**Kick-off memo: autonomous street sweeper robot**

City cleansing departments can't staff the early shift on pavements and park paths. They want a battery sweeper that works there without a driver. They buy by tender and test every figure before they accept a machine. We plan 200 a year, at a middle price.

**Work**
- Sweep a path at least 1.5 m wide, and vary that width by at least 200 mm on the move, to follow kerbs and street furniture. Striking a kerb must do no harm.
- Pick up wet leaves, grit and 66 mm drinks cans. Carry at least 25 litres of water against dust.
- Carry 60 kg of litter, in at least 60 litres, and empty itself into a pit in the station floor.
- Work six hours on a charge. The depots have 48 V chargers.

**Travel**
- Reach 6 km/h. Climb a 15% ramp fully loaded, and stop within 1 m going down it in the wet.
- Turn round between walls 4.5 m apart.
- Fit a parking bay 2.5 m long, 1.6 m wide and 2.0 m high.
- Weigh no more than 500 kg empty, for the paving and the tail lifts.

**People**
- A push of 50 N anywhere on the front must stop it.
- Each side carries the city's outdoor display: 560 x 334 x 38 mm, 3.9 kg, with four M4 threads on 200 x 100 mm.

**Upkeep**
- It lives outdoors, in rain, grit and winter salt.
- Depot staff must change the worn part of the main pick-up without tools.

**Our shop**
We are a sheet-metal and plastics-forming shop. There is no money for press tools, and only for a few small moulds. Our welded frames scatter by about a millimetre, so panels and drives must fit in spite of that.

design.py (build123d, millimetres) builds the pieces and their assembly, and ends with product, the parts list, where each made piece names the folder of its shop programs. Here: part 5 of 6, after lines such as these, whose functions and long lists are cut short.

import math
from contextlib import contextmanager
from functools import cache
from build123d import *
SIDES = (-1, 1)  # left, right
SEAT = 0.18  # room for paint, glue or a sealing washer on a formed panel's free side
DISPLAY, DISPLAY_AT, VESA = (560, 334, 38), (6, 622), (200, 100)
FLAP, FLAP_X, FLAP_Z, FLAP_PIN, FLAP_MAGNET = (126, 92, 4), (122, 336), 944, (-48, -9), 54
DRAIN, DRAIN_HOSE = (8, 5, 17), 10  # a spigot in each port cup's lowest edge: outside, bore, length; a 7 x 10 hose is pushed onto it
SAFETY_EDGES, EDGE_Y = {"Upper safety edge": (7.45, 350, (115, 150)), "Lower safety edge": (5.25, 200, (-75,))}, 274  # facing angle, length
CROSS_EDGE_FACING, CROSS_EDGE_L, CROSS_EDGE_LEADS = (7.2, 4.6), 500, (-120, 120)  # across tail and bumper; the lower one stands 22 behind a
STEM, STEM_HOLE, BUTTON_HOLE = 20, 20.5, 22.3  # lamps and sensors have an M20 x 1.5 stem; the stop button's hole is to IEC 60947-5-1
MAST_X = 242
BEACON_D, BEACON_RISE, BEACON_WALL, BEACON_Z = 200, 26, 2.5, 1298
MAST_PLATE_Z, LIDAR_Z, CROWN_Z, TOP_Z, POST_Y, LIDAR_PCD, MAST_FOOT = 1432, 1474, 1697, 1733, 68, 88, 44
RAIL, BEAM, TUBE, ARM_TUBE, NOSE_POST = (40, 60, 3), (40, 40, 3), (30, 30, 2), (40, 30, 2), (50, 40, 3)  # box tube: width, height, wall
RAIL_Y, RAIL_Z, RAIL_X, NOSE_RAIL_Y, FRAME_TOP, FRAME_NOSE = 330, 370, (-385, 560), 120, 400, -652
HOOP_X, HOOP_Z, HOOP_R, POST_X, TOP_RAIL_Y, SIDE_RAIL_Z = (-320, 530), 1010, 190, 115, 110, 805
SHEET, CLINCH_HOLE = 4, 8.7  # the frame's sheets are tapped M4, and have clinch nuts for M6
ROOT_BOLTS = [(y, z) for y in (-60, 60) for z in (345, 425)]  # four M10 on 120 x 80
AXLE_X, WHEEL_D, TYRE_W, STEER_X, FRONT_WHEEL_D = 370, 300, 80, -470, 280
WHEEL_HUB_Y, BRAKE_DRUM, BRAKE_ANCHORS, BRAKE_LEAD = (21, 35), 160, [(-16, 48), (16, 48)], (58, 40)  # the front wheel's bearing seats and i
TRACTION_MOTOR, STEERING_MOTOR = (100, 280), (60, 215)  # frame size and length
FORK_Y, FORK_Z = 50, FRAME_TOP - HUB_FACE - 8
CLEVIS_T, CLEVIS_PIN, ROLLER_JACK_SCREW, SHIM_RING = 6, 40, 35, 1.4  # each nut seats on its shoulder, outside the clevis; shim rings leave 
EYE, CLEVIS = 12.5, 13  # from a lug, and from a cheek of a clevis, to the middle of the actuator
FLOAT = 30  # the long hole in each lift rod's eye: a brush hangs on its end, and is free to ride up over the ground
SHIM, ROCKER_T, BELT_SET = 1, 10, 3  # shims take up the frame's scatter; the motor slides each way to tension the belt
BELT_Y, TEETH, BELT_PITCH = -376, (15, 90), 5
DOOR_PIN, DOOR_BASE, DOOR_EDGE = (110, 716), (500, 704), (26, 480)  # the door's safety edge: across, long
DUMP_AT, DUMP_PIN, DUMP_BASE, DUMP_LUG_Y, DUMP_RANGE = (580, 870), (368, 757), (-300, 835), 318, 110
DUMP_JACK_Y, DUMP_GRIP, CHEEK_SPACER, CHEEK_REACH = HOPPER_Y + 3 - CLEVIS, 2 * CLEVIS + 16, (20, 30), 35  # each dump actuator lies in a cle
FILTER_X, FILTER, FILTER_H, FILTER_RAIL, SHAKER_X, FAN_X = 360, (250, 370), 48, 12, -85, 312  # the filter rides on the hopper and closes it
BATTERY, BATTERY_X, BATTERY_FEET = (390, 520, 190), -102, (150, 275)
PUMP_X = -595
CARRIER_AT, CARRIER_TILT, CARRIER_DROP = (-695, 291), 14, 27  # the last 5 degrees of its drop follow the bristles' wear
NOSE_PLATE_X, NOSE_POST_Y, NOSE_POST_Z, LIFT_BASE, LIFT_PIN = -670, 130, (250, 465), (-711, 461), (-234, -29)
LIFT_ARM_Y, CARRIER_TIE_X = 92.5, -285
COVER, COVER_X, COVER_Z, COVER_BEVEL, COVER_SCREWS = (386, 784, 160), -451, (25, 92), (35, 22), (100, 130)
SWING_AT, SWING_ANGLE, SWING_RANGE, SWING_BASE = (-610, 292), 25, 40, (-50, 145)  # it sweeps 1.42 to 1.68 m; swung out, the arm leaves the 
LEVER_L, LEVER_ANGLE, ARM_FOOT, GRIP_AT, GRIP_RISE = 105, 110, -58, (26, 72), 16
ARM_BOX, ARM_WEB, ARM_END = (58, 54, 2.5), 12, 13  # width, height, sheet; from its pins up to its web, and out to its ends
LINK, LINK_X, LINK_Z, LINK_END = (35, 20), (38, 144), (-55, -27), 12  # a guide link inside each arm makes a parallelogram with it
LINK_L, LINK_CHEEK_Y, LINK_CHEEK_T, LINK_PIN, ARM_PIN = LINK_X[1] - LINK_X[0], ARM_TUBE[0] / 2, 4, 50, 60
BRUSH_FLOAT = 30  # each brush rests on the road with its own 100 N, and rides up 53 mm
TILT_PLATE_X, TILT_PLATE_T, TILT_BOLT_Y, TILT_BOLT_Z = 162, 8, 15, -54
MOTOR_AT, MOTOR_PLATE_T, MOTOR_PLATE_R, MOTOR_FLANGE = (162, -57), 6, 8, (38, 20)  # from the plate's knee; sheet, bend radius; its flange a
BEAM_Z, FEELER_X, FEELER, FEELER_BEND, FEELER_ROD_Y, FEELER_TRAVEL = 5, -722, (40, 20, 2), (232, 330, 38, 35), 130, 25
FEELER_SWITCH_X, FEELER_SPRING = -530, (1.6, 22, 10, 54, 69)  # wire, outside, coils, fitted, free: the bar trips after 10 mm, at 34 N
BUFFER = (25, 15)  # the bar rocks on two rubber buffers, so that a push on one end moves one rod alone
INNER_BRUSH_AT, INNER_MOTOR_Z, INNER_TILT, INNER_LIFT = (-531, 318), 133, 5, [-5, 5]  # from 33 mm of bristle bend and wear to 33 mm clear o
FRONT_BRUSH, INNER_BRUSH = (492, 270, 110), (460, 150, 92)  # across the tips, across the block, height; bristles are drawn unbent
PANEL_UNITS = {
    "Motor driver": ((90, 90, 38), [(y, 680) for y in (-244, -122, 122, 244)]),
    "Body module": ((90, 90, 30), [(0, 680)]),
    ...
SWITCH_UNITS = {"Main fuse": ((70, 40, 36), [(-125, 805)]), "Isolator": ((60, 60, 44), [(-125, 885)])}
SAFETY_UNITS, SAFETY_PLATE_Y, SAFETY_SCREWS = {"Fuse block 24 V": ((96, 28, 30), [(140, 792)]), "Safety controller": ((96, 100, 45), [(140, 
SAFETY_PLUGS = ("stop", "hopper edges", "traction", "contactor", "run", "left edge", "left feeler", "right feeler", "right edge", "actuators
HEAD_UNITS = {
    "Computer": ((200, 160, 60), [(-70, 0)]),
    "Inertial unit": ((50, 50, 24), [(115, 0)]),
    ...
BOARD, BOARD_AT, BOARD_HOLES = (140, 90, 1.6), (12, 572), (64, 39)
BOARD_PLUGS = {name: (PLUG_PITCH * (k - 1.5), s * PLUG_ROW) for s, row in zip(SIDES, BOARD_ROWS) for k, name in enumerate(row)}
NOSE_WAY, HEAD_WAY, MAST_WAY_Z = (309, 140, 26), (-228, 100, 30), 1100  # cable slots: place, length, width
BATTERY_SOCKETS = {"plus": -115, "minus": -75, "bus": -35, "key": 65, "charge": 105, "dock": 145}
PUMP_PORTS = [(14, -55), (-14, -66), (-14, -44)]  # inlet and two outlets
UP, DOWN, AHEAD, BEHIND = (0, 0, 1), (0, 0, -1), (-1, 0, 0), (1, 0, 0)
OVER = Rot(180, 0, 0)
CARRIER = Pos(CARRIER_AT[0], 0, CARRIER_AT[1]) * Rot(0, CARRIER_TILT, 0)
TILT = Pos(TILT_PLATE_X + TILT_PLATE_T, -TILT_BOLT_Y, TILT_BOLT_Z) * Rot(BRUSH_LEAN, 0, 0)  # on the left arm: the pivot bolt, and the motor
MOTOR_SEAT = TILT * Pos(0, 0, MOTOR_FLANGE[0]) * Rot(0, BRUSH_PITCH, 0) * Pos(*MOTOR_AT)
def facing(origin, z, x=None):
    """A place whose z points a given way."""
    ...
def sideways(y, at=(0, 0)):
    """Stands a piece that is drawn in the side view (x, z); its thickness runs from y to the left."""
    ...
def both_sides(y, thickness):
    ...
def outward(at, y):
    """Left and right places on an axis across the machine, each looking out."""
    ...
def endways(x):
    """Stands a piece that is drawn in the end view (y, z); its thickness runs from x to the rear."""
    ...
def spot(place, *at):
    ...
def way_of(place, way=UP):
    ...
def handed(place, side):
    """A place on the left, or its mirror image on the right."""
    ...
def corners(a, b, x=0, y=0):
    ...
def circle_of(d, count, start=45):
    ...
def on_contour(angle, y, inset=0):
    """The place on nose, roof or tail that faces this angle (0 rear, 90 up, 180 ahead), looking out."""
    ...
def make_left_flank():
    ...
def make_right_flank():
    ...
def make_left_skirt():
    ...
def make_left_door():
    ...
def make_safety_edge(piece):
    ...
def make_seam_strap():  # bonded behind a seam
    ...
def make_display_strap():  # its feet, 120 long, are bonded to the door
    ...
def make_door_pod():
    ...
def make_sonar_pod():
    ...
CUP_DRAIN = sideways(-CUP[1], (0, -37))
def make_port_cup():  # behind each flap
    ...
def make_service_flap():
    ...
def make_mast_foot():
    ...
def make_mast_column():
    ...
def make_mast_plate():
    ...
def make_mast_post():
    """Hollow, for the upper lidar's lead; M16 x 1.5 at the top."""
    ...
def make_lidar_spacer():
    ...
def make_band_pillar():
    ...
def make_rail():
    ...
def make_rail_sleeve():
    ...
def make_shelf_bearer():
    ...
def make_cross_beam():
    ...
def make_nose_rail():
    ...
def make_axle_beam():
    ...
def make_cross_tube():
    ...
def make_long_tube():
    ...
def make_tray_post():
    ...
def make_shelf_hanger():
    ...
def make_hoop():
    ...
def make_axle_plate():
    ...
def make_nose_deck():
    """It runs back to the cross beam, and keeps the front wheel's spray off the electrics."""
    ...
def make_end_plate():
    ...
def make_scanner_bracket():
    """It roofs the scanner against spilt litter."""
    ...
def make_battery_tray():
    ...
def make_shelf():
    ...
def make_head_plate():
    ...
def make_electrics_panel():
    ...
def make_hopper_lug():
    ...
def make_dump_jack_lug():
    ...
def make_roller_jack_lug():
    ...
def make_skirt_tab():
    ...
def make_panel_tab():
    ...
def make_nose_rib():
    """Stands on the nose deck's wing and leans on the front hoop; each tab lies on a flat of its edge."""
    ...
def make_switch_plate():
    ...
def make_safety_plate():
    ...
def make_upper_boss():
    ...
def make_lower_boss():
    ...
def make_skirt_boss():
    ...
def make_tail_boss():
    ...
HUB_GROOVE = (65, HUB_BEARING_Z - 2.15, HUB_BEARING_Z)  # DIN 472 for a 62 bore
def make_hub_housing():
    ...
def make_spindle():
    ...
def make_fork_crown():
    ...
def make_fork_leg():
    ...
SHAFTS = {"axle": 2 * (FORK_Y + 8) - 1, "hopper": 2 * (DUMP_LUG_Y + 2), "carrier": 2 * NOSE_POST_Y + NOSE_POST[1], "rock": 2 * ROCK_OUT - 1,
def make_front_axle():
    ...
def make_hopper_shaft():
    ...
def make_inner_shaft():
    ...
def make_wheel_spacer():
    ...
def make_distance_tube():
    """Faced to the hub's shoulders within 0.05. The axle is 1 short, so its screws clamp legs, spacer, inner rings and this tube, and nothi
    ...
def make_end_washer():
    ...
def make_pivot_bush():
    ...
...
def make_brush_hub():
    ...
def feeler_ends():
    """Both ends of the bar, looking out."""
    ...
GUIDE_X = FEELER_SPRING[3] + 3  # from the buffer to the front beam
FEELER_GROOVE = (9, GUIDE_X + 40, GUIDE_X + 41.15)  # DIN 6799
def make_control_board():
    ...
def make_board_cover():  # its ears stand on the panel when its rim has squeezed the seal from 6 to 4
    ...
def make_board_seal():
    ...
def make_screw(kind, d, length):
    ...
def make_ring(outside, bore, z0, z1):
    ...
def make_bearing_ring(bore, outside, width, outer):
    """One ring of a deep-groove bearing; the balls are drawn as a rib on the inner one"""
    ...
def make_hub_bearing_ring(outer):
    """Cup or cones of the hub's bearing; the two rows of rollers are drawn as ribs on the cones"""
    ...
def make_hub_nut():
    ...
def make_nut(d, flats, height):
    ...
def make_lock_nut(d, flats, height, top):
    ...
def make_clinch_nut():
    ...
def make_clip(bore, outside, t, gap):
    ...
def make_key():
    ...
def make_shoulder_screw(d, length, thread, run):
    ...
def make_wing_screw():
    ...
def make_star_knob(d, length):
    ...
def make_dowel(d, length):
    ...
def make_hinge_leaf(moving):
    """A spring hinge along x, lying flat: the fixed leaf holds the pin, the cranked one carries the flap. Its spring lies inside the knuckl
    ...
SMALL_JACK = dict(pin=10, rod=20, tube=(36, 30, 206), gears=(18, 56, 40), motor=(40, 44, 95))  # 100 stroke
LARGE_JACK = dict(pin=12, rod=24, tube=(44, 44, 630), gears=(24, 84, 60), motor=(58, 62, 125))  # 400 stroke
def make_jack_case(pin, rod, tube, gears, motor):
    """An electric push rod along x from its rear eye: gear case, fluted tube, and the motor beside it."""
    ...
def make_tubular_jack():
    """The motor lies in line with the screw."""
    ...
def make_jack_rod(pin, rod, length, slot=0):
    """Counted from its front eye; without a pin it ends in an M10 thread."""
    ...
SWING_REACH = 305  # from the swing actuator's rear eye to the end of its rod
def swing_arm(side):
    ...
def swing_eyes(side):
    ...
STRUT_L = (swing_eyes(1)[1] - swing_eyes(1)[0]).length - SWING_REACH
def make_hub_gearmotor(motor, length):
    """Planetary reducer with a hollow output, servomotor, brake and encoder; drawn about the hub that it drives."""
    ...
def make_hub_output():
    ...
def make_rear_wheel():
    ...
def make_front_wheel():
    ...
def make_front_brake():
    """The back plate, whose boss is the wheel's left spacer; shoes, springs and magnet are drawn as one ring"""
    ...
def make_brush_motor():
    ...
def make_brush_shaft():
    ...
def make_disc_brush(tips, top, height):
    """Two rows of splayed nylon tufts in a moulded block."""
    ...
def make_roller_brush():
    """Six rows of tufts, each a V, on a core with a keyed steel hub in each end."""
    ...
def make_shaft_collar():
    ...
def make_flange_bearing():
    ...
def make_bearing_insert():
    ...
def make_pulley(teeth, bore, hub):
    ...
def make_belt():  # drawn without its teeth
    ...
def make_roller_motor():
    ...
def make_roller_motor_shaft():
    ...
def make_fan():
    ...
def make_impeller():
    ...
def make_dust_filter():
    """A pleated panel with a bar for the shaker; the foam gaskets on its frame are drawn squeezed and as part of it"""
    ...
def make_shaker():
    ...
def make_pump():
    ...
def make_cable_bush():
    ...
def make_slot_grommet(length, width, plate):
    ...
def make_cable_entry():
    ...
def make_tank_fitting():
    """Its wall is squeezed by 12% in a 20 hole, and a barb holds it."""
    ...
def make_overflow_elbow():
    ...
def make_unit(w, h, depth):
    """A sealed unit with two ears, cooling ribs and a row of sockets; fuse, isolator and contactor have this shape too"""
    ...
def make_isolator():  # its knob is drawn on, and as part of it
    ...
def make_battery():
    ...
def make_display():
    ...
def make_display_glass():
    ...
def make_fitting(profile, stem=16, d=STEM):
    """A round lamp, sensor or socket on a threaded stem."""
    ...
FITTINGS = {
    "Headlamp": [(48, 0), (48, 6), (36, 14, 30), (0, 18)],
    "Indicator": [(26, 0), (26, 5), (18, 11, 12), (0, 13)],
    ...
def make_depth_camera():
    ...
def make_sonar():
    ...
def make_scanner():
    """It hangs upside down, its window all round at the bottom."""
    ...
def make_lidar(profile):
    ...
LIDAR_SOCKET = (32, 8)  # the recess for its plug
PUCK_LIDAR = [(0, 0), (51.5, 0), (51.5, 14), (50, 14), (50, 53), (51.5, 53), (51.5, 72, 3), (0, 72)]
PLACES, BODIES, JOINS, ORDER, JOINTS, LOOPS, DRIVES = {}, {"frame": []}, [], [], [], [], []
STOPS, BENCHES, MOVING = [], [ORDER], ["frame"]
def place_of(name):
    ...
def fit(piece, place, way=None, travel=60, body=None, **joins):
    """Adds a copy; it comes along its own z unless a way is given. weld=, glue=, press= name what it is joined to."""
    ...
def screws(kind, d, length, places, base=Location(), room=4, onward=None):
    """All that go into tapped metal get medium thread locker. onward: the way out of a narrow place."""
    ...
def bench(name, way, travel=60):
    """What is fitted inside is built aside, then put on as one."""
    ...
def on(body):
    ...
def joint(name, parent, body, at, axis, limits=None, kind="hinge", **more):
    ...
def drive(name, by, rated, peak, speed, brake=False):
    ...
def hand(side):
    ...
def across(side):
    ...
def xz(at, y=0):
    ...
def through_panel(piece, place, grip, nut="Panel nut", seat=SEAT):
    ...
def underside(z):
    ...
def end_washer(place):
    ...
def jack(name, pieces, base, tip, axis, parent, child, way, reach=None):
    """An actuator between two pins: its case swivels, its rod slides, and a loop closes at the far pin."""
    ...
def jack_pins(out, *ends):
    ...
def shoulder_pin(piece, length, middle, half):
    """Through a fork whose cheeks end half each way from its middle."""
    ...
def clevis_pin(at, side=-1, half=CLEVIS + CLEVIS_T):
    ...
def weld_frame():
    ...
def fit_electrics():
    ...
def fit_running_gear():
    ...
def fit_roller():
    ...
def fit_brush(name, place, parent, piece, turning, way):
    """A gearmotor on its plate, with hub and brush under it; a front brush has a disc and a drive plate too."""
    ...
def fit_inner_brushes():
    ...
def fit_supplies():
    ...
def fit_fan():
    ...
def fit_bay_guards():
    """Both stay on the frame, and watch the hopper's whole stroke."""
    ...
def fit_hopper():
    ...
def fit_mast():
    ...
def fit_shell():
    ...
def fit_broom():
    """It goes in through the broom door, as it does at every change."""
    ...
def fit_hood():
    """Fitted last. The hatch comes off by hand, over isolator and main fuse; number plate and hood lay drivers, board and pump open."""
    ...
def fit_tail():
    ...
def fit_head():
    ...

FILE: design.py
def fit_carrier():
    up, down, ahead = (way_of(CARRIER, way) for way in (UP, DOWN, AHEAD))
    base, tip = xz(LIFT_BASE), spot(CARRIER, *xz(LIFT_PIN))
    with bench("nose", AHEAD, 100):
        plate = fit("Nose plate", endways(NOSE_PLATE_X))
        for place in both_sides(CLEVIS, CLEVIS_T):
            fit("Lift jack lug", place, AHEAD, weld=plate)
        feet = [Pos(CARRIER_AT[0], s * NOSE_POST_Y, NOSE_POST_Z[0]) for s in SIDES]
        posts = [fit("Nose post", foot, AHEAD, weld=plate) for foot in feet]
        fit("Nose grommet", facing((NOSE_PLATE_X, 0, NOSE_WAY[0]), AHEAD), press=plate)
        for foot, post in zip(feet, posts):
            fit("Post plug", foot * Pos(0, 0, NOSE_POST_Z[1] - NOSE_POST_Z[0]), press=post)
        with on("carrier"), bench("carrier", ahead):
            beam = fit("Front beam", CARRIER * facing((SWING_AT[0], -FRONT_BEAM_Y, BEAM_Z), across(1)))
            roots = [CARRIER * facing((0, s * LIFT_ARM_Y, 0), AHEAD, UP) for s in SIDES]
            arms = [fit("Lift arm", root * Pos(0, 0, 30), up, weld=beam) for root in roots]
            blocks = [fit("Pivot block", root, up, weld=arm) for root, arm in zip(roots, arms)]
            tie = fit("Carrier tie", CARRIER * facing((CARRIER_TIE_X, 15 - LIFT_ARM_Y, 0), across(1), UP), up, weld=arms)
            for place in both_sides(CLEVIS, CLEVIS_T):
                fit("Carrier lug", CARRIER * place, up, weld=tie)
            fit("Outrigger", CARRIER * Pos(0, 0, ARM_TOP), down, weld=arms)
            fit("Carrier plate", CARRIER * Pos(0, 0, 20), weld=arms)
            for s in SIDES:
                pin = CARRIER * Pos(SWING_AT[0], s * SWING_AT[1])
                fit("Swing pin", pin, down, press=beam)
                end_washer(pin * Pos(0, 0, SWING_PIN[-1][1]))
            for place, eye in zip(outward((0, 0), LIFT_ARM_Y + 15), blocks):
                fit("Pivot bush", CARRIER * place, press=eye)
            by = jack("lift jack", ["Lift jack", "Lift rod"], base, tip, across(1), "frame", "carrier", up)
            clevis_pin(tip)
        fit("Carrier shaft", sideways(SHAFTS["carrier"] / 2, CARRIER_AT), travel=320)
        for place in outward(CARRIER_AT, SHAFTS["carrier"] / 2):
            end_washer(place)
        clevis_pin(base)
    screws("Bolt", 10, 20, [facing((NOSE_PLATE_X, *at), AHEAD) for at in ROOT_BOLTS], room=70)
    joint("carrier lift", "frame", "carrier", xz(CARRIER_AT), across(1), [-CARRIER_DROP, 0], holds_by=by)
    drive("carrier lift", by, 240, 240, 4.5, brake=True)  # 2000 N on 120 mm or more


def fit_swing_arm(s):
    body, place = f"{hand(s)} arm", swing_arm(s)
    up, down = way_of(place), way_of(place, DOWN)

    def lying(z, t):  # the right arm's plates are the left one's, turned over
        return place * Pos(0, 0, z) if s < 0 else place * Pos(0, 0, z + t) * OVER

    def weld_cheeks(piece, holder):
        return [fit(piece, place * p, way_of(place, across(k)), weld=holder) for k, p in zip(SIDES, both_sides(LINK_CHEEK_Y, LINK_CHEEK_T))]

    def press_bushes(x, cheeks):
        for bore, name in zip(outward((x, LINK_Z[1]), LINK_CHEEK_Y + LINK_CHEEK_T), cheeks):
            fit("Cheek bush", place * bore, travel=10, press=name)

    inboard, outboard, along = (way_of(place, way) for way in (across(-s), across(s), BEHIND))
    roots, tips = ([spot(place, x, 0, z) for z in LINK_Z] for x in LINK_X)
    head_body, links, seat = f"{hand(s)} head", [f"{hand(s)} lower link", f"{hand(s)} upper link"], place * handed(MOTOR_SEAT, s)
    with on(body), bench(body, down):
        eye = fit("Pivot block", place * facing((0, 0, ARM_FOOT + 15), AHEAD))
        pair = weld_cheeks("Root cheek", eye)
        lever = fit("Swing lever", lying(ARM_TOP, 8), inboard, weld=pair[s < 0])
        press_bushes(LINK_X[0], pair)
        for end in (Pos(0, 0, ARM_TOP), underside(ARM_FOOT)):
            fit("Pivot bush", place * end, press=eye)
        fit("Cable grip", place * Pos(GRIP_AT[0], -s * GRIP_AT[1], ARM_TOP + 8), press=lever)
        with on(links[0]), bench(links[0], down, 80):
            guide = fit("Guide link", place * facing((LINK_X[0], 0, LINK_Z[0]), BEHIND))
            for bore in [p for x in LINK_X for p in outward((x, LINK_Z[0]), LINK[0] / 2)]:
                fit("Link bush", place * bore, travel=15, press=guide)
        with on(head_body), bench(head_body, along):
            press_bushes(LINK_X[1], weld_cheeks("Head cheek", fit("Tilt plate", place * endways(TILT_PLATE_X))))
        box = fit("Swing arm", place * Pos(LINK_X[0], 0, LINK_Z[1]), body=links[1])
        for (low, high), holder in ((roots, body), (tips, head_body)):
            with on(holder):
                shoulder_pin("Link screw", LINK_PIN, facing(low, outboard), LINK_CHEEK_Y + LINK_CHEEK_T)
            with on(links[1]):
                shoulder_pin("Arm screw", ARM_PIN, facing(high, outboard), ARM_BOX[0] / 2)
        with on(head_body):
            fit(f"{hand(s).capitalize()} motor plate", seat, along)
            for at in TILT_BOLTS:  # they clamp the lean that is set
                face = place * endways(TILT.position.X + MOTOR_PLATE_T) * Pos(*at)
                fit("Tilt washer", face, travel=6)
                screws("Bolt", 8, 16, [(0, 0, 1.6)], face)
            through_panel("Nozzle", seat * handed(NOZZLE, s), MOTOR_PLATE_T, seat=0)
            fit_brush(f"{hand(s)} front brush", seat, head_body, "Front brush", s, way_of(seat))
    rising = way_of(place, across(-1))
    joint(f"{hand(s)} float", body, links[1], roots[1], rising, [0, BRUSH_FLOAT])
    joint(head_body, links[1], head_body, tips[1], rising)
    joint(links[0], body, links[0], roots[0], rising)
    LOOPS.append({"between": [links[0], head_body], "at": tips[0], "axis": rising})
    STOPS.extend({"joint": f"{hand(s)} float", "at": at, "between": [box, pair[0]]} for at in (0, BRUSH_FLOAT))
    with on("carrier"):
        end_washer(place * Pos(0, 0, SWING_PIN[0][1]) * OVER)
    name, (base, tip) = f"{hand(s)} swing", swing_eyes(s)
    joint(name, "carrier", body, place.position, up * s, [0, SWING_RANGE])
    with bench(f"{name} jack", down):
        by = jack(f"{name} jack", ["Swing jack", "Swing rod"], base, tip, up * s, "carrier", body, up, SWING_REACH)
        fit("Spring strut", place_of(by[1]) * Pos(STRUT_L, 0), (tip - base).normalized(), body=f"{name} jack rod")
    jack_pins(down, (base, "carrier"), (tip, body))
    drive(name, by, 32, 32, 20, brake=True)  # what the strut passes on: 400 N on 82 mm or more


def fit_feeler():
    bar = CARRIER * Pos(FEELER_X, 0, BEAM_Z)
    ahead = way_of(bar, AHEAD)
    rods = [bar * facing((FEELER[0] / 2 + BUFFER[1], s * FEELER_ROD_Y, 0), BEHIND, UP) for s in SIDES]
    lid = CARRIER * Pos(COVER_X, 0)
    with on("carrier"):
        for at in corners(*COVER_SCREWS):
            fit("Cover pillar", lid * Pos(*at, 23))
        screws("Button screw", 5, 12, corners(*COVER_SCREWS), lid * Pos(0, 0, 20) * OVER)
    for rod in rods:
        fit("Feeler guide", rod * Pos(0, 0, GUIDE_X) * OVER, body="carrier", press="Front beam-1")
        fit("Feeler spring", rod, ahead, body="carrier")
        fit("Feeler rod", rod, ahead, 130, body="feeler")
        fit("E clip", rod * Pos(0, 0, FEELER_GROOVE[1] + 0.03), way_of(bar, DOWN), 20, body="feeler")
        fit("Rubber buffer", rod * Pos(0, 0, -BUFFER[1]), ahead, body="feeler")
    with on("feeler"):
        tube = fit("Feeler bar", bar, ahead)
        screws("Cap screw", 6, 8, [rod * Pos(0, 0, -BUFFER[1] - FEELER[2]) * OVER for rod in rods], room=FEELER[0])
        for end in feeler_ends():
            fit("Feeler plug", bar * end, travel=20, press=tube)
    joint("feeler", "carrier", "feeler", bar.position, way_of(bar, BEHIND), [0, FEELER_TRAVEL], "slide")  # it also rocks 5 degrees each way on its buffers
    with on("carrier"):
        for s in SIDES:
            place = CARRIER * Pos(FEELER_SWITCH_X, s * FEELER_ROD_Y, 20)
            fit("Switch nut", place * Pos(0, 0, -4), way_of(place, DOWN), 4)
            fit("Feeler switch", place)
            fit("Switch nut", place * Pos(0, 0, 3))
        fit("Oval cover", lid)
        screws("Button screw", 5, 12, corners(*COVER_SCREWS), lid * Pos(0, 0, COVER_Z[1] + SEAT))


weld_frame()
fit_electrics()
fit_running_gear()
fit_roller()
fit_inner_brushes()
fit_mast()
fit_fan()
fit_bay_guards()
fit_hopper()
fit_supplies()
fit_shell()
fit_broom()
fit_tail()
fit_head()
fit_carrier()
for each in SIDES:
    fit_swing_arm(each)
fit_feeler()
fit_hood()


# ======== Cables and hoses
#
# Rails:  48 V from the battery (51.2 V, 120 Ah) through main fuse (125 A) and isolator, in 25 mm2: 20 A at work (6 hours), 105 A with every
#         drive at its rating, 165 A for seconds. From there the contactor feeds the distributor, and the fuse block is fed unswitched.
#         Distributor: traction driver (80 A fuse, 16 mm2), motor driver 2 (40 A, 6 mm2), motor drivers 1, 3 and 4 (15 A, 1.5 mm2 each).
#         Fuse block: both converters (15 A and 7.5 A).
#         The key switch wakes the battery's manager, which keeps charging socket and dock contacts dead until a charger is on them.
#         24 V, 20 A from its converter, in 2.5 mm2 to its own fuse block: actuator contactor and driver (20 A, 2.5 mm2), control board
#         (5 A, 1 mm2), body module (5 A, 0.75 mm2), safety controller with the scanner (3 A, 0.75 mm2).
#         12 V, 20 A from its converter, in 2.5 mm2 to its own fuse block: computer (15 A, 2.5 mm2; its limited ports feed cameras,
#         displays and inertial unit) and router (4 A, 0.75 mm2; it feeds the lidars).
# Drives: traction motors (24 A, 40 A peak), their brakes and encoders - traction driver, one hybrid cable each; front brake (1.5 A) - its third brake output.
#         Brush motors (7 A), roller motor (25 A), fan (6 A), steering motor (12 A) - motor drivers, Hall or encoder cores in the same cable.
#         Nine actuators (2 to 6 A) with their limit switches and feedback - actuator driver.
#         Pump, shaker, beacons and fill sensor - control board. Lamps, sonars and rain sensor - body module.
# Stop:   the safety controller reads, each on a coded plug of its own: both contacts of the stop button (four cores), each feeler switch, the
#         edges of each flank, the edges of door, tail and bumper, the scanner, and the control board's run signal, which is a watchdog.
#         It stops the machine two ways: it drops both contactors, and it takes every driver's safe enable away. The three spring brakes then
#         close, and the actuators' screws lock. It reads both contactors' mirror contacts back, and doesn't restart if one has welded.
#         Nothing bridges an input. After an edge or feeler has tripped, it frees one move away, once, for 2 s: the wheels at 0.1 m/s, or
#         hopper and door in their opening direction alone; the brushes stay off. If the input is still open then, only the key resets it.
#         A lever on each wheel's brake frees it for pushing.
# Dump:   hopper and door move only at a standstill, while the scanner finds no legs within 1.5 m of the tail and the bay camera finds the bay
#         empty. The door's edge and the flanks' edges guard the closing gaps. Away from the station's pit it draws clear of its heap before it shuts.
# Speed:  the lidars guard the way ahead and the scanner the way back, and slow it to 0.1 m/s within 0.5 m of an obstacle; from that it
#         stops within the feeler's 15 mm or the rear edges' 12.
#         The controller keeps turns under 1 m/s2 sideways: full speed up to 10 degrees of steering, 0.9 m/s at 45, 0.4 m/s at full lock.
#         Down slopes over 5% it keeps to 1 m/s. On a wet 15% ramp (friction 0.4) the three brakes leave 0.9 m/s2, and stop it in 0.6 m.
# Bus:    one CAN line from the computer through board, module and drivers to the battery's manager; only these two ends terminate it.
# Water:  coupling - tank - pick-up hose - pump with its valve - two nozzles. The tank vents and overflows into the tunnel.
#         Both port cups drain to the road, through hoses tied to the left side tube and rail.
# Every cable holds both poles, but for the single red and black cores of battery, fuse block, traction driver and dock.

CABLES = []
RED, BLUE, HOSE = "red rubber", "#2a4f9e rubber", "#9fc6e8 plastic"
BOW_TIE, BOW_Z = (-450, 150), 44  # on the carrier plate's edge, under the oval cover
LOOM_X, LOOM_Y, LOOM_Z, HEAD_LOOM_Z = -425, RAIL_Y + 32, FRAME_TOP + 12, 1132  # the looms before the panel, along the rails and under the deck


def body_of(name):
    return next(body for body, names in BODIES.items() if name in names)


def plug(name, at, way, out):
    """A terminal on a copy, and the point where its cable first turns."""
    return [(body_of(name), spot(place_of(name), *(Vector(at) + Vector(way) * k))) for k in (0, out)]


def socket(name, x, out=36):
    (_, h, depth), _ = (PANEL_UNITS | SWITCH_UNITS | SAFETY_UNITS | HEAD_UNITS)[name.rpartition("-")[0]]
    return plug(name, (x, h / 2 - 10, depth), UP, out)


def board_plug(name, out=62):
    return plug("Control board-1", (*BOARD_PLUGS[name], BOARD[2]), UP, out)


def safety_socket(name, out):
    return socket("Safety controller-1", 5.8 * (6.5 - SAFETY_PLUGS.index(name)), out)


def tail(name, stem=16, out=22):
    return plug(name, (0, 0, -stem), DOWN, out)


def jack_lead(name, jack_size, out=24):
    return plug(name, (jack_size["gears"][0], -jack_size["motor"][1], 0), AHEAD, out)


def battery_socket(name, out, z=0):
    return plug("Battery-1", (BATTERY_SOCKETS[name], -BATTERY[1] / 2 - 18, 70 + z), across(-1), out)


def cable(d, start, *rest, finish="black rubber"):
    """Runs straight from tie to tie, and turns each corner on a radius of over three diameters. A bare point stays with the frame; ties and their mounts aren't drawn"""
    *ties, end = rest
    points = start + [p if isinstance(p[0], str) else ("frame", Vector(p)) for p in ties] + end[::-1]
    legs = [b - a for (_, a), (_, b) in zip(points, points[1:])]
    through = [[*points[0], legs[0].normalized()]]
    for (body, p), u, v in zip(points[1:], legs, legs[1:]):
        cut = max(3.2 * d * math.tan(math.radians(u.get_angle(v) / 2)), 2)
        through += [[body, p + leg.normalized() * (s * cut), leg.normalized()] for s, leg in zip(SIDES, (u, v))]
    CABLES.append({"d": d, "finish": finish, "through": through + [[*points[-1], legs[-1].normalized()]]})


def on_carrier(*points):
    return [("carrier", spot(CARRIER, *p)) for p in points]


def nose_way(s, lane):
    """Over the carrier's shaft, through the nose plate, round the front wheel and up to the panel."""
    x, z = -575 - lane, 490 + lane
    return [(NOSE_PLATE_X - 30, s * lane, NOSE_WAY[0] + 1), (x, s * lane, NOSE_WAY[0] + 1), (x, s * 165, NOSE_WAY[0] + 1), (x, s * 165, z), (-480, s * 165, z)]


def carrier_way(s, lane):
    """Down through the carrier plate and under the tie."""
    return on_carrier((-465, s * lane, 40), (-400, s * (lane + 16), -28), (-200, s * (lane + 16), -28), (-70, s * lane, 20)) + nose_way(s, lane)


def arm_way(s, lane):
    """Beside the floating arm, where neither cover nor feeler can pinch it, to the grip on the lever. From there a free bow, long enough for the whole swing, leads to the carrier's first tie."""
    (x, y), z = GRIP_AT, ARM_TOP + 8 + GRIP_RISE
    top = BOW_Z + 0.75 * lane
    ties = (("head", 232 - 2 * lane, -30 - lane, -9), ("head", 222 - 2 * lane, y - 20 - lane, -5), ("head", 150, y, LINK_Z[1]), ("arm", x + 26, y, z), ("arm", x - 30, y, z), ("arm", x - 36, y + 12, top))
    along_arm = [(f"{hand(s)} {body}", spot(swing_arm(s), a, -s * (b + lane), c)) for body, a, b, c in ties]
    return along_arm + on_carrier((BOW_TIE[0] + lane, s * BOW_TIE[1], top))


def head_way(y):
    """Down through the head plate, between hoop and tank."""
    return [(HEAD_WAY[0], y, 1085), (HEAD_WAY[0], y, 1005), (-280, y, 992), (-400, y, 860)]


def over_pivot(s, lane):
    """Up beside the hopper's arm, and along its torque tube, about which it twists as the hopper tips."""
    (x, z), y, r = DUMP_AT, s * (212 + lane), 36 + lane
    a, b = circle_of(2 * r, 1, 180 - DUMP_RANGE / 2)[0]
    return [("hopper", Vector(427, y, 820)), ("hopper", Vector(x + a, y, z + b)), (x - r, s * (45 + lane), z), (400 + lane, s * (60 + lane), 925), (370 + lane, s * 275, 890)]


def tail_way(lane):
    """From behind the tail, forward over the hopper's left shoulder."""
    y = -212 - lane
    return [("hopper", p) for p in (on_contour(8.3, y, 30).position, Vector(520, y, 686), Vector(427, y, 745))] + over_pivot(-1, lane)


def wire_power():
    cable(11, battery_socket("plus", 84), (-410, -LOOM_Y, 600), (-410, -300, 770), socket("Main fuse-1", 22, 50), finish=RED)
    cable(11, socket("Main fuse-1", -22, 50), socket("Isolator-1", -18, 42), finish=RED)
    cable(11, socket("Isolator-1", 18, 66), (-470, -280, 700), socket("Contactor-1", 17, 76), finish=RED)
    cable(11, socket("Contactor-1", -4, 40), socket("Distributor-1", 56, 54), finish=RED)
    cable(11, battery_socket("minus", 98), (-478, -LOOM_Y - 14, 540), (-478, -260, 520), socket("Distributor-1", 42, 72))
    cable(9, socket("Isolator-1", 4, 84), (-440, -75, 780), (-432, -75, 600), socket("Fuse block-1", 6, 42), finish=RED)
    cable(9, socket("Distributor-1", -54, 34), socket("Fuse block-1", 18, 34))
    for x, finish in ((28, RED), (16, "black rubber")):
        cable(9, socket("Distributor-1", x, 52), socket("Traction driver-1", x - 80, 34), finish=finish)
    cable(8, socket("Distributor-1", 4, 64), (-440, -200, 640), socket("Motor driver-1", -30, 56))
    cable(12, socket("Distributor-1", -12, 44), socket("Motor driver-2", -30, 44))
    cable(8, socket("Distributor-1", -28, 36), (-400, -80, 650), (-400, 60, 655), socket("Motor driver-3", 30, 36))
    cable(8, socket("Distributor-1", -40, 36), (-400, -70, 640), (-400, 180, 642), socket("Motor driver-4", 30, 36))
    cable(7, socket("Fuse block-1", -18, 26), socket("Converter 24 V-1", 40, 26))
    cable(6, socket("Fuse block-1", -6, 44), (-424, 85, 560), (-436, 118, 760), *head_way(40)[::-1], (-190, 110, HEAD_LOOM_Z), (300, 130, HEAD_LOOM_Z), socket("Converter 12 V-1", -20, 50))
    cable(9, socket("Converter 24 V-1", 20, 40), socket("Fuse block 24 V-1", 4, 42))
    cable(9, socket("Fuse block 24 V-1", -14, 56), socket("Actuator contactor-1", 14, 46))
    cable(9, socket("Actuator contactor-1", 0, 36), socket("Actuator driver-1", -60, 40))
    cable(6, socket("Fuse block 24 V-1", 36, 50), board_plug("supply"))
    cable(5, socket("Fuse block 24 V-1", 20, 26), socket("Body module-1", -34, 26))
    cable(5, socket("Fuse block 24 V-1", -32, 35), safety_socket("supply", 20))
    cable(9, socket("Converter 12 V-1", 42, 40), socket("Fuse block 12 V-1", 16, 42))
    cable(9, socket("Fuse block 12 V-1", -16, 40), (150, -70, 1118), socket("Computer-1", 86, 34))
    cable(5, socket("Fuse block 12 V-1", 0, 24), socket("Router-1", 35, 24))
    cable(4, tail("Key switch-1", out=30), (350, -306, 830), (90, -306, 780), (75, -335, 660), battery_socket("key", 40))
    cable(12, tail("Charge socket-1", out=46), (250, -290, 810), (110, -296, 790), (100, -330, 620), battery_socket("charge", 55))
    for k, (s, finish) in enumerate(zip(SIDES, (RED, "black rubber")), 1):
        rise = ("hopper", on_contour(6.5, s * 50, 40).position)
        cable(7, tail(f"Dock contact-{k}", out=26), rise, *tail_way(4 + 4 * s), (330, -276, 836 + 4 * s), (125 - 4 * s, -276, 820 + 4 * s), (125 - 4 * s, -310, 590 + 5 * s), battery_socket("dock", 32, 5 * s), finish=finish)


def wire_bus():
    cable(5, socket("Computer-1", -86, 28), *head_way(30), (-420, -40, 650), board_plug("bus in", 72), finish=BLUE)
    chain = [("Body module-1", 34, -28), ("Motor driver-3", 18, -18), ("Motor driver-4", 18, -30), ("Actuator driver-1", -45, 60), ("Motor driver-2", -18, 18), ("Motor driver-1", -18, 30), ("Traction driver-1", 10, 70)]
    last = board_plug("bus out")
    for name, arrives, leaves in chain:
        cable(5, last, socket(name, arrives, 24), finish=BLUE)
        last = socket(name, leaves, 24)
    cable(5, last, (-412, -LOOM_Y - 22, 612), battery_socket("bus", 106), finish=BLUE)

def wire_drives():
    for k, s in enumerate(SIDES, 1):
        x, y, z = 150 + 20 * k, -LOOM_Y - 4, LOOM_Z - 14 + 14 * k
        cable(12, plug(f"Traction motor-{k}", (-64, 0, 50 - TRACTION_MOTOR[1]), AHEAD, AXLE_X - 64 - x), (x, y, WHEEL_D / 2), (x, y, z), (-440, y, z), socket("Traction driver-1", 10 + 20 * k, 52))
        outer = f"Motor driver-{1 if s < 0 else 4}"
        cable(8, plug(f"Brush motor-{k}", (-72, 0, 101), AHEAD, 34), (LOOM_X, s * INNER_BRUSH_AT[1], 660), socket(outer, -6 * s, 49))
        cable(8, plug(f"Brush motor-{k + 2}", (-72, 0, 101), AHEAD, 28), *arm_way(s, 0), *carrier_way(s, 40), socket(outer, 6 * s, 60))
        cable(6, jack_lead(f"Swing jack-{k}", SMALL_JACK), *on_carrier((-46, s * 175, 36), (-52, s * 60, 34)), *nose_way(s, 60), (LOOM_X - 5, s * 110, 590), socket("Actuator driver-1", 36 + 6 * s, 50))
        cable(6, jack_lead(f"Inner jack-{k}", SMALL_JACK, 70), (-436, s * 260, 630), socket("Actuator driver-1", 36 - 15 * s, 58))
        cable(7, jack_lead(f"Dump jack-{k}", LARGE_JACK, 40), (-415, s * DUMP_JACK_Y, 880), (-440, 215 + 6 * s, 770), socket("Actuator driver-1", -10 - 6 * s, 66))
    cable(10, plug("Roller motor-1", (-58, 0, -118), AHEAD, 60), (-430, -205, 380), (-455, -150, 640), socket("Motor driver-2", 6, 75))
    cable(9, plug("Steering motor-1", (-44, 0, 50 - STEERING_MOTOR[1]), AHEAD, 50), socket("Motor driver-2", -6, 90))
    cable(6, plug("Roller jack-1", (60, 0, 18), UP, 30), (20, LOOM_Y + 10, LOOM_Z), (-410, LOOM_Y, LOOM_Z), socket("Actuator driver-1", -32, 46))
    cable(6, plug("Lift jack-1", (37, -44, 20), UP, 65), (-719, 85, 482), (-500, 85, 482), socket("Actuator driver-1", 10, 56))
    cable(6, plug("Door jack-1", (73, 18, 0), across(1), 40), *over_pivot(1, 6), (300, 302, 792), (-410, 302, 792), socket("Actuator driver-1", -24, 56))
    cable(7, plug("Fan-1", (0, 46, 130), across(1), 232), (FILTER_X, 302, 780), (-410, 302, 780), socket("Motor driver-3", -6, 50))
    round_box = [("hopper", Vector(x, y, SHAKER_WAY[1])) for x, y in ((195, SHAKER_WAY[0]), (195, -204), (400, -204))]
    cable(5, plug("Shaker-1", (-38, 0, 22), AHEAD, -38 - SHAKER_WAY[0]), *round_box, *tail_way(-3)[2:], (300, -290, 790), (-392, -282, 772), (-412, -200, 740), (-425, 40, 735), board_plug("shaker", 76))
    up_the_leg = [("fork", Vector(STEER_X + x, -FORK_Y - y, z)) for x, y, z in ((40, 26, 270), (0, 30, 300))]
    slack = [(STEER_X + 75, -125, 310), (STEER_X + 40, -185, 315), (STEER_X, -185, 400)]  # a loop that lets the fork steer
    cable(5, plug("Front brake-1", (*BRAKE_LEAD, FORK_Y), UP, 24), *up_the_leg, *slack, (-445, -190, 560), socket("Traction driver-1", -35, 44))
    cable(5, plug("Pump-1", (0, 70, 27), across(1), 30), (PUMP_X, 100, 608), board_plug("pump", 100))


def wire_stop_chain():
    cable(6, tail("Stop button-1"), (-190, -60, HEAD_LOOM_Z), *head_way(-10)[:-1], (-370, 30, 940), safety_socket("stop", 44))
    for k, s in enumerate(SIDES, 1):
        cable(5, plug(f"Feeler switch-{k}", (0, 0, 33), UP, 25), *carrier_way(s, 30), (-455, s * 110, 560), (-460, 80 + 20 * s, 720), safety_socket(f"{hand(s)} feeler", 70))
        out, link, end = (plug(f"{piece}-{k}", (x, 0, 0), DOWN, 34) for piece, (_, _, leads) in SAFETY_EDGES.items() for x in leads)
        cable(4, end, link)
        cable(4, out, (590, s * 376, 455), (-420, s * 376, 455), (-446, s * 320, 632), (-465, 130 + 40 * s, 730), safety_socket(f"{hand(s)} edge", 60))
    door = plug("Door safety edge-1", (4, -7, DOOR_EDGE[1] / 2), UP, 15)
    tail_in, tail_out, bumper_in, bumper_out = ([("hopper", on_contour(angle, y, inset).position) for inset in (0, 26)] for angle in CROSS_EDGE_FACING for y in CROSS_EDGE_LEADS)
    up_the_door = [("dump door", Vector(150, -254, 630)), ("hopper", Vector(143, -257, 735)), ("hopper", Vector(330, -234, 684))]  # a loop over the hinge lets the door open
    cable(4, door, *up_the_door, ("hopper", Vector(540, -234, 684)), ("hopper", on_contour(8.1, -140, 30).position), tail_in)
    cable(4, tail_out, bumper_out)
    cable(4, bumper_in, ("hopper", on_contour(6.5, -150, 28).position), *tail_way(11), (300, -290, 866), (-425, -290, 862), (-470, -60, 850), safety_socket("hopper edges", 80))
    cable(6, plug("Scanner-1", (0, 53, -22), across(1), 232), (585, 285, 430), (560, 392, 435), (-430, 392, 435), (-440, 330, 660), (-440, 200, 780), safety_socket("scanner", 50))
    cable(5, safety_socket("contactor", 34), (-446, 60, 740), (-446, -150, 520), socket("Contactor-1", -18, 30))
    cable(5, safety_socket("actuator contactor", 34), (-424, 290, 620), socket("Actuator contactor-1", -17, 24))
    cable(5, safety_socket("traction", 26), (-438, 40, 750), (-438, -120, 640), socket("Traction driver-1", -20, 26))
    cable(4, safety_socket("actuators", 26), (-404, 176, 720), socket("Actuator driver-1", 0, 24))
    cable(4, safety_socket("run", 20), (-420, 64, 720), (-425, 0, 570), board_plug("run"))
    last = safety_socket("brushes", 20)
    for k in (4, 3, 2, 1):
        cable(4, last, *[(-404, 0, 745)] * (k == 2), socket(f"Motor driver-{k}", -36, 18))
        last = socket(f"Motor driver-{k}", 36, 18)


def wire_body():
    for k, s in enumerate(SIDES, 1):
        cable(4, tail(f"Headlamp-{k}"), socket("Body module-1", -2 * s, 90))
        cable(4, tail(f"Indicator-{k}"), socket("Body module-1", -7 * s, 80))
        cable(4, tail(f"Sonar-{2 * k - 1}", 42), (-450, s * 385, 450), (-440, s * 330, 745), (-440, s * 60, 745), socket("Body module-1", -12 * s, 70))
        cable(4, tail(f"Sonar-{2 * k}", 42), (480, s * 440, 380), (400, s * 385, 445), (-430, s * 385, 445), (-430, s * 340, 755), (-430, s * 60, 755), socket("Body module-1", -17 * s, 60))
        cable(4, tail(f"Sonar-{4 + k}", 42, 16), ("hopper", Vector(610, -180 + 20 * s, 680)), *tail_way(22 + 2.5 * s)[1:], (300, -283, 856 + 3 * s), (-420, -283, 850 + 3 * s), (-440, -60, 770 + 3 * s), socket("Body module-1", -22 * s, 50))
        for d, x, device, ties in ((8, -40, plug(f"Display-{k}", (0, 0, -DISPLAY[2]), DOWN, 40), []), (5, -55, tail(f"Depth camera-{k}", 28), [(300, s * 345, 640)])):
            cable(d, device, *ties, (x, s * 300, 720), (x, s * 295, 975), (x, s * 180, 1005), (x, s * 180, 1118), socket("Computer-1", x + 70 + 22 * s, 32))
    cable(4, tail("Tail lamp-2"), ("hopper", on_contour(8.1, 0, 44).position), tail("Tail lamp-1"))
    cable(4, tail("Tail lamp-1"), *tail_way(15)[1:], (300, -283, 848), (-420, -283, 842), (-440, -60, 762), socket("Body module-1", 25, 46))
    cable(5, tail("Depth camera-3", 28), *tail_way(30)[1:-1], (330, -170, 985), (330, -170, 1118), (40, -120, 1118), socket("Computer-1", 44, 32))
    cable(5, tail("Bay camera-1", 28), (450, -160, 985), (345, -160, 1005), (345, -160, 1125), (40, -110, 1125), socket("Computer-1", 32, 36))
    cable(4, tail("Fill sensor-1", out=16), ("hopper", on_contour(8.05, -60, 32).position), *tail_way(27)[1:], (300, -276, 872), (-420, -276, 868), (-450, -60, 740), (-430, -60, 570), board_plug("fill sensor"))


def wire_head():
    for k, (x, ties) in enumerate(((74, []), (62, []), (-74, []), (20, [(300, 60, 1118)])), 1):
        cable(4, tail(f"Camera-{k}"), *ties, socket("Computer-1", x, 24))
    for k in (4, 5):
        cable(5, tail(f"Depth camera-{k}", 28), socket("Computer-1", -2 - 12 * k, 26))
    cable(4, tail("Camera-5", out=90), *head_way(20)[::-1], socket("Computer-1", -40, 40))
    cable(5, socket("Inertial unit-1", 10, 66), socket("Computer-1", -18, 38))
    cable(5, socket("Router-1", -35, 60), (MAST_X, 45, 1122), socket("Computer-1", -29, 44), finish=BLUE)
    cable(4, tail("Antenna-1"), socket("Inertial unit-1", -10, 70))
    cable(4, tail("Radio dome-1"), (300, -125, HEAD_LOOM_Z), socket("Router-1", 18, 60))
    cable(4, tail("Rain sensor-1"), *head_way(0), socket("Body module-1", 28, 40))
    cable(6, plug("Puck lidar-1", (0, 0, LIDAR_SOCKET[1]), DOWN, LIDAR_Z + LIDAR_SOCKET[1] - MAST_WAY_Z), (MAST_X + 60, 0, MAST_WAY_Z), socket("Router-1", -18, 43), finish=BLUE)
    cable(4, plug("Dome lidar-1", (0, 0, LIDAR_SOCKET[1]), DOWN, LIDAR_SOCKET[1] + 30), (MAST_X, POST_Y, CROWN_Z + 30), (MAST_X, POST_Y, HEAD_LOOM_Z), socket("Router-1", 0, 70), finish=BLUE)
    cable(4, tail("Beacon lamp-2"), (MAST_X - 70, 0, BEACON_Z - 10), tail("Beacon lamp-1"))
    cable(4, tail("Beacon lamp-1"), (MAST_X, -95, HEAD_LOOM_Z + 8), (-180, -60, HEAD_LOOM_Z + 8), *head_way(-30), (-415, 20, 660), board_plug("lamps", 64))


def lay_hoses():
    cable(12, tail("Water coupling-1", out=48), plug("Tank fitting-1", (0, 0, 14), UP, 44), finish=HOSE)
    cable(25, plug("Overflow elbow-1", (35, 0, 20), BEHIND, 91), plug("Overflow elbow-2", (35, 0, 20), BEHIND, 280), finish=HOSE)
    cable(8, plug("Tank fitting-2", (0, 0, -9), DOWN, 40), plug("Water tank-1", (-40, 0, TANK_WALL + 4.5), AHEAD, 30), finish=HOSE)
    cable(12, plug("Tank fitting-2", (0, 0, 14), UP, 170), plug("Pump-1", (*PUMP_PORTS[0], 75), UP, 150), finish=HOSE)
    for k, s in enumerate(SIDES, 1):
        cable(6, tail(f"Nozzle-{k}", out=26), *arm_way(s, 12), *carrier_way(s, 50)[:-1], plug("Pump-1", (*PUMP_PORTS[k], 75), UP, 55), finish=HOSE)
    for k, x in enumerate(FLAP_X, 1):
        outfall = [("frame", Vector(x, -RAIL_Y - (RAIL[0] + DRAIN_HOSE) / 2, z)) for z in (RAIL_Z - RAIL[1] / 2, SIDE_RAIL_Z)]
        cable(DRAIN_HOSE, plug(f"Port cup-{k}", spot(CUP_DRAIN, 0, 0, DRAIN[2]), way_of(CUP_DRAIN), 45), outfall, finish=HOSE)


wire_power()
wire_bus()
wire_drives()
wire_stop_chain()
wire_body()
wire_head()
lay_hoses()


def copies(piece, shape):
    return [place * shape for place in PLACES[piece]]


if __name__ == "__main__":
    assembly = Compound(children=[
        *copies("Cross beam", make_cross_beam()),  # Cross beam
        *copies("Rail", make_rail()),  # Rail
        *copies("Rail sleeve", make_rail_sleeve()),  # Rail sleeve
        *copies("Axle plate", make_axle_plate()),  # Axle plate
        *copies("Axle beam", make_axle_beam()),  # Axle beam
        *copies("Scanner bracket", make_scanner_bracket()),  # Scanner bracket
        *copies("Scanner", make_scanner()),  # Scanner
        *copies("Bay camera", make_depth_camera()),  # Bay camera
        *copies("Nose rail", make_nose_rail()),  # Nose rail
        *copies("End plate", make_end_plate()),  # End plate
        *copies("Nose deck", make_nose_deck()),  # Nose deck
        *copies("Inner hanger", make_inner_hanger()),  # Inner hanger
        *copies("Inner jack lug", make_inner_jack_lug()),  # Inner jack lug
        *copies("Roller jack lug", make_roller_jack_lug()),  # Roller jack lug
        *copies("Tray post", make_tray_post()),  # Tray post
        *copies("Hoop", make_hoop()),  # Hoop
        *copies("Cross tube", make_cross_tube()),  # Cross tube
        *copies("Battery tray", make_battery_tray()),  # Battery tray
        *copies("Clinch nut", make_clinch_nut()),  # Clinch nut
        *copies("Electrics panel", make_electrics_panel()),  # Electrics panel
        *copies("Long tube", make_long_tube()),  # Long tube
        *copies("Shelf hanger", make_shelf_hanger()),  # Shelf hanger
        *copies("Shelf", make_shelf()),  # Shelf
        *copies("Shelf bearer", make_shelf_bearer()),  # Shelf bearer
        *copies("Head plate", make_head_plate()),  # Head plate
        *copies("Hopper lug", make_hopper_lug()),  # Hopper lug
        *copies("Dump jack lug", make_dump_jack_lug()),  # Dump jack lug
        *copies("Upper boss", make_upper_boss()),  # Upper boss
        *copies("Lower boss", make_lower_boss()),  # Lower boss
        *copies("Skirt tab", make_skirt_tab()),  # Skirt tab
        *copies("Skirt boss", make_skirt_boss()),  # Skirt boss
        *copies("Nose rib", make_nose_rib()),  # Nose rib
        *copies("Panel tab", make_panel_tab()),  # Panel tab
        *copies("Head grommet", make_slot_grommet(*HEAD_WAY[1:], SHEET)),  # Head grommet
        *copies("Motor driver", make_unit(*PANEL_UNITS["Motor driver"][0])),  # Motor driver
        *copies("Cap screw M4x8", make_screw("Cap screw", 4, 8)),  # Cap screw M4x8
        *copies("Body module", make_unit(*PANEL_UNITS["Body module"][0])),  # Body module
        *copies("Traction driver", make_unit(*PANEL_UNITS["Traction driver"][0])),  # Traction driver
        *copies("Actuator driver", make_unit(*PANEL_UNITS["Actuator driver"][0])),  # Actuator driver
        *copies("Main fuse", make_unit(*SWITCH_UNITS["Main fuse"][0])),  # Main fuse
        *copies("Isolator", make_isolator()),  # Isolator
        *copies("Contactor", make_unit(*PANEL_UNITS["Contactor"][0])),  # Contactor
        *copies("Distributor", make_unit(*PANEL_UNITS["Distributor"][0])),  # Distributor
        *copies("Fuse block", make_unit(*PANEL_UNITS["Fuse block"][0])),  # Fuse block
        *copies("Converter 24 V", make_unit(*PANEL_UNITS["Converter 24 V"][0])),  # Converter 24 V
        *copies("Actuator contactor", make_unit(*PANEL_UNITS["Actuator contactor"][0])),  # Actuator contactor
        *copies("Computer", make_unit(*HEAD_UNITS["Computer"][0])),  # Computer
        *copies("Inertial unit", make_unit(*HEAD_UNITS["Inertial unit"][0])),  # Inertial unit
        *copies("Router", make_unit(*HEAD_UNITS["Router"][0])),  # Router
        *copies("Converter 12 V", make_unit(*HEAD_UNITS["Converter 12 V"][0])),  # Converter 12 V
        *copies("Fuse block 24 V", make_unit(*SAFETY_UNITS["Fuse block 24 V"][0])),  # Fuse block 24 V
        *copies("Fuse block 12 V", make_unit(*HEAD_UNITS["Fuse block 12 V"][0])),  # Fuse block 12 V
        *copies("Safety controller", make_unit(*SAFETY_UNITS["Safety controller"][0])),  # Safety controller
        *copies("Standoff", make_ring(4.2, 3, 0, 12)),  # Standoff
        *copies("Control board", make_control_board()),  # Control board
        *copies("Cap screw M3x8", make_screw("Cap screw", 3, 8)),  # Cap screw M3x8
        *copies("Board seal", make_board_seal()),  # Board seal
        *copies("Board cover", make_board_cover()),  # Board cover
        *copies("Cable entry", make_cable_entry()),  # Cable entry
        *copies("Cap screw M4x16", make_screw("Cap screw", 4, 16)),  # Cap screw M4x16
        *copies("Hub housing", make_hub_housing()),  # Hub housing
        *copies("Lip seal", make_ring(52.3, 40, 0, 7)),  # Lip seal
        *copies("Hub bearing outer", make_hub_bearing_ring(outer=True)),  # Hub bearing outer
        *copies("Hub bearing inner", make_hub_bearing_ring(outer=False)),  # Hub bearing inner
        *copies("Spindle", make_spindle()),  # Spindle
        *copies("Circlip", make_clip(55, HUB_GROOVE[0], 2, 14)),  # Circlip
        *copies("Hub nut", make_hub_nut()),  # Hub nut
        *copies("Key", make_key()),  # Key
        *copies("Traction motor", make_hub_gearmotor(*TRACTION_MOTOR)),  # Traction motor
        *copies("Traction output", make_hub_output()),  # Traction output
        *copies("Cap screw M8x35", make_screw("Cap screw", 8, 35)),  # Cap screw M8x35
        *copies("Rear wheel", make_rear_wheel()),  # Rear wheel
        *copies("Bolt M10x16", make_screw("Bolt", 10, 16)),  # Bolt M10x16
        *copies("Steering motor", make_hub_gearmotor(*STEERING_MOTOR)),  # Steering motor
        *copies("Steering output", make_hub_output()),  # Steering output
        *copies("Fork crown", make_fork_crown()),  # Fork crown
        *copies("Fork leg", make_fork_leg()),  # Fork leg
        *copies("Bolt M10x20", make_screw("Bolt", 10, 20)),  # Bolt M10x20
        *copies("Front wheel", make_front_wheel()),  # Front wheel
        *copies("Wheel bearing outer", make_bearing_ring(20, 47, 14, outer=True)),  # Wheel bearing outer
        *copies("Wheel bearing inner", make_bearing_ring(20, 47, 14, outer=False)),  # Wheel bearing inner
        *copies("Wheel spacer", make_wheel_spacer()),  # Wheel spacer
        *copies("Distance tube", make_distance_tube()),  # Distance tube
        *copies("Front brake", make_front_brake()),  # Front brake
        *copies("Cap screw M8x20", make_screw("Cap screw", 8, 20)),  # Cap screw M8x20
        *copies("Front axle", make_front_axle()),  # Front axle
        *copies("End washer", make_end_washer()),  # End washer
        *copies("Cap screw M8x16", make_screw("Cap screw", 8, 16)),  # Cap screw M8x16
        *copies("Tunnel roof", make_tunnel_roof()),  # Tunnel roof
        *copies("Tunnel back", make_tunnel_back()),  # Tunnel back
        *copies("Tunnel side", make_tunnel_side()),  # Tunnel side
        *copies("Rock sleeve", make_rock_sleeve()),  # Rock sleeve
        *copies("Pivot bush", make_pivot_bush()),  # Pivot bush
        *copies("Throat flap", make_throat_flap()),  # Throat flap
        *copies("Throat bar", make_throat_bar()),  # Throat bar
        *copies("Deflector", make_deflector()),  # Deflector
        *copies("Flap finger", make_flap_finger()),  # Flap finger
        *copies("Front flap", make_front_flap()),  # Front flap
        *copies("Return flap", make_return_flap()),  # Return flap
        *copies("Button screw M5x25", make_screw("Button screw", 5, 25)),  # Button screw M5x25
        *copies("Shim", make_ring(24, 9, 0, SHIM)),  # Shim
        *copies("Bolt M8x55", make_screw("Bolt", 8, 55)),  # Bolt M8x55
        *copies("Lock nut", make_lock_nut(8, 13, 6.8, 9.2)),  # Lock nut
        *copies("Mouth seal", make_mouth_seal()),  # Mouth seal
        *copies("Tunnel hatch", make_tunnel_hatch()),  # Tunnel hatch
        *copies("Roller shaft", make_roller_shaft()),  # Roller shaft
        *copies("Roller brush", make_roller_brush()),  # Roller brush
        *copies("Shaft collar", make_shaft_collar()),  # Shaft collar
        *copies("Set screw", make_ring(6, 0, -6, 0)),  # Set screw
        *copies("Rock shaft", make_rock_shaft()),  # Rock shaft
        *copies("Drive arm", make_drive_arm()),  # Drive arm
        *copies("Guard pillar", make_guard_pillar()),  # Guard pillar
        *copies("Button screw M5x16", make_screw("Button screw", 5, 16)),  # Button screw M5x16
        *copies("Idler arm", make_idler_arm()),  # Idler arm
        *copies("Idler plate", make_idler_plate()),  # Idler plate
        *copies("Idler shaft", make_idler_shaft()),  # Idler shaft
        *copies("Dowel", make_dowel(8, 20)),  # Dowel
        *copies("Star knob M5x12", make_star_knob(5, 12)),  # Star knob M5x12
        *copies("Star knob M6x10", make_star_knob(6, 10)),  # Star knob M6x10
        *copies("Star knob M10x20", make_star_knob(10, 20)),  # Star knob M10x20
        *copies("Roller jack", make_tubular_jack()),  # Roller jack
        *copies("Roller rod", make_jack_rod(10, 20, 210, FLOAT)),  # Roller rod
        *copies("Roller jack screw", make_shoulder_screw(10, ROLLER_JACK_SCREW, 8, 13)),  # Roller jack screw
        *copies("Flange bearing", make_flange_bearing()),  # Flange bearing
        *copies("Bearing insert", make_bearing_insert()),  # Bearing insert
        *copies("Roller motor", make_roller_motor()),  # Roller motor
        *copies("Roller motor shaft", make_roller_motor_shaft()),  # Roller motor shaft
        *copies("Washer", make_ring(12, 6.4, 0, 1.6)),  # Washer
        *copies("Cap screw M6x20", make_screw("Cap screw", 6, 20)),  # Cap screw M6x20
        *copies("Motor pulley", make_pulley(TEETH[0], 12, 24)),  # Motor pulley
        *copies("Roller pulley", make_pulley(TEETH[1], 20, 34)),  # Roller pulley
        *copies("Belt", make_belt()),  # Belt
        *copies("Belt guard", make_belt_guard()),  # Belt guard
        *copies("Button screw M5x12", make_screw("Button screw", 5, 12)),  # Button screw M5x12
        *copies("Side flap", make_side_flap()),  # Side flap
        *copies("Side strip", make_side_strip()),  # Side strip
        *copies("Flap nut", make_lock_nut(5, 8, 4.7, 6.2)),  # Flap nut
        *copies("Cross flap", make_cross_flap()),  # Cross flap
        *copies("Cross strip", make_cross_strip()),  # Cross strip
        *copies("Lift jack", make_jack_case(**SMALL_JACK)),  # Lift jack
        *copies("Lift rod", make_jack_rod(10, 20, 190, FLOAT)),  # Lift rod
        *copies("Small shoulder screw", make_shoulder_screw(10, 2 * EYE, 8, 8)),  # Small shoulder screw
        *copies("Inner sleeve", make_inner_sleeve()),  # Inner sleeve
        *copies("Inner arm", make_inner_arm()),  # Inner arm
        *copies("Inner bracket", make_inner_bracket()),  # Inner bracket
        *copies("Cap screw M6x16", make_screw("Cap screw", 6, 16)),  # Cap screw M6x16
        *copies("Brush motor", make_brush_motor()),  # Brush motor
        *copies("Brush shaft", make_brush_shaft()),  # Brush shaft
        *copies("Brush hub", make_brush_hub()),  # Brush hub
        *copies("Inner brush", make_disc_brush(*INNER_BRUSH)),  # Inner brush
        *copies("Cap screw M8x30", make_screw("Cap screw", 8, 30)),  # Cap screw M8x30
        *copies("Inner shaft", make_inner_shaft()),  # Inner shaft
        *copies("Inner jack", make_jack_case(**SMALL_JACK)),  # Inner jack
        *copies("Inner rod", make_jack_rod(10, 20, 190, FLOAT)),  # Inner rod
        *copies("Mast foot", make_mast_foot()),  # Mast foot
        *copies("Mast column", make_mast_column()),  # Mast column
        *copies("Mast plate", make_mast_plate()),  # Mast plate
        *copies("Mast post", make_mast_post()),  # Mast post
        *copies("Cable bush", make_cable_bush()),  # Cable bush
        *copies("Lidar spacer", make_lidar_spacer()),  # Lidar spacer
        *copies("Puck lidar", make_lidar(PUCK_LIDAR)),  # Puck lidar
        *copies("Cap screw M4x50", make_screw("Cap screw", 4, 50)),  # Cap screw M4x50
        *copies("Cap screw M6x12", make_screw("Cap screw", 6, 12)),  # Cap screw M6x12
        *copies("Band pillar", make_band_pillar()),  # Band pillar
        *copies("Filter trough", make_filter_trough()),  # Filter trough
        *copies("Filter end", make_filter_end()),  # Filter end
        *copies("Filter rail", make_filter_rail()),  # Filter rail
        *copies("Air seal", make_air_seal()),  # Air seal
        *copies("Dust filter", make_dust_filter()),  # Dust filter
        *copies("Shaker", make_shaker()),  # Shaker
        *copies("Cap screw M5x8", make_screw("Cap screw", 5, 8)),  # Cap screw M5x8
        *copies("Filter cover", make_filter_cover()),  # Filter cover
        *copies("Wing screw", make_wing_screw()),  # Wing screw
        *copies("Fan", make_fan()),  # Fan
        *copies("Impeller", make_impeller()),  # Impeller
        *copies("Exhaust duct", make_exhaust_duct()),  # Exhaust duct
        *copies("Duct floor", make_duct_floor()),  # Duct floor
        *copies("Duct side", make_duct_side()),  # Duct side
        *copies("Hopper hood", make_hopper_hood()),  # Hopper hood
        *copies("Hopper floor", make_hopper_floor()),  # Hopper floor
        *copies("Hopper side", make_hopper_side()),  # Hopper side
        *copies("Hopper pad", make_hopper_pad()),  # Hopper pad
        *copies("Torque tube", make_torque_tube()),  # Torque tube
        *copies("Hopper arm", make_hopper_arm()),  # Hopper arm
        *copies("Cheek spacer", make_cheek_spacer()),  # Cheek spacer
        *copies("Arm cheek", make_arm_cheek()),  # Arm cheek
        *copies("Tail boss", make_tail_boss()),  # Tail boss
        *copies("Hinge bar", make_hinge_bar()),  # Hinge bar
        *copies("Door jack lug", make_door_jack_lug()),  # Door jack lug
        *copies("Dump door", make_dump_door()),  # Dump door
        *copies("Door tube", make_door_tube()),  # Door tube
        *copies("Door ear", make_door_ear()),  # Door ear
        *copies("Door crank", make_door_crank()),  # Door crank
        *copies("Mouth flap", make_mouth_flap()),  # Mouth flap
        *copies("Fixed hinge leaf", make_hinge_leaf(moving=False)),  # Fixed hinge leaf
        *copies("Moving hinge leaf", make_hinge_leaf(moving=True)),  # Moving hinge leaf
        *copies("Door safety edge", make_door_safety_edge()),  # Door safety edge
        *copies("Fill sensor", make_fitting(FITTINGS["Fill sensor"])),  # Fill sensor
        *copies("Door jack", make_tubular_jack()),  # Door jack
        *copies("Door rod", make_jack_rod(10, 20, 170)),  # Door rod
        *copies("Dump jack", make_jack_case(**LARGE_JACK)),  # Dump jack
        *copies("Dump rod", make_jack_rod(12, 24, 585)),  # Dump rod
        *copies("Dump pin", make_dump_pin()),  # Dump pin
        *copies("Hopper shaft", make_hopper_shaft()),  # Hopper shaft
        *copies("Battery", make_battery()),  # Battery
        *copies("Water tank", make_water_tank()),  # Water tank
        *copies("Tank fitting", make_tank_fitting()),  # Tank fitting
        *copies("Tank strap", make_tank_strap()),  # Tank strap
        *copies("Overflow elbow", make_overflow_elbow()),  # Overflow elbow
        *copies("Switch plate", make_switch_plate()),  # Switch plate
        *copies("Safety plate", make_safety_plate()),  # Safety plate
        *copies("Pump", make_pump()),  # Pump
        *copies("Left flank", make_left_flank()),  # Left flank
        *copies("Left skirt", make_left_skirt()),  # Left skirt
        *copies("Seam strap", make_seam_strap()),  # Seam strap
        *copies("Upper safety edge", make_safety_edge("Upper safety edge")),  # Upper safety edge
        *copies("Lower safety edge", make_safety_edge("Lower safety edge")),  # Lower safety edge
        *copies("Sonar pod", make_sonar_pod()),  # Sonar pod
        *copies("Sonar", make_sonar()),  # Sonar
        *copies("Panel nut", make_nut(STEM, 26, 6)),  # Panel nut
        *copies("Port cup", make_port_cup()),  # Port cup
        *copies("Water coupling", make_fitting(FITTINGS["Coupling"])),  # Water coupling
        *copies("Blanking plug", make_fitting(FITTINGS["Blanking plug"])),  # Blanking plug
        *copies("Magnet", make_ring(6, 0, 0, 3)),  # Magnet
        *copies("Service flap", make_service_flap()),  # Service flap
        *copies("Flap pin", make_ring(3, 0, 0, 24)),  # Flap pin
        *copies("Charge socket", make_fitting(FITTINGS["Coupling"])),  # Charge socket
        *copies("Key switch", make_fitting(FITTINGS["Key switch"])),  # Key switch

        *copies("Flange screw M5x12", make_screw("Flange screw", 5, 12)),  # Flange screw M5x12
        *copies("Flange screw M5x16", make_screw("Flange screw", 5, 16)),  # Flange screw M5x16
        *copies("Flange screw M5x20", make_screw("Flange screw", 5, 20)),  # Flange screw M5x20
        *copies("Left door", make_left_door()),  # Left door
        *copies("Display strap", make_display_strap()),  # Display strap
        *copies("Display", make_display()),  # Display
        *copies("Display glass", make_display_glass()),  # Display glass
        *copies("Cap screw M4x10", make_screw("Cap screw", 4, 10)),  # Cap screw M4x10
        *copies("Door pod", make_door_pod()),  # Door pod
        *copies("Depth camera", make_depth_camera()),  # Depth camera
        *copies("Right flank", make_right_flank()),  # Right flank
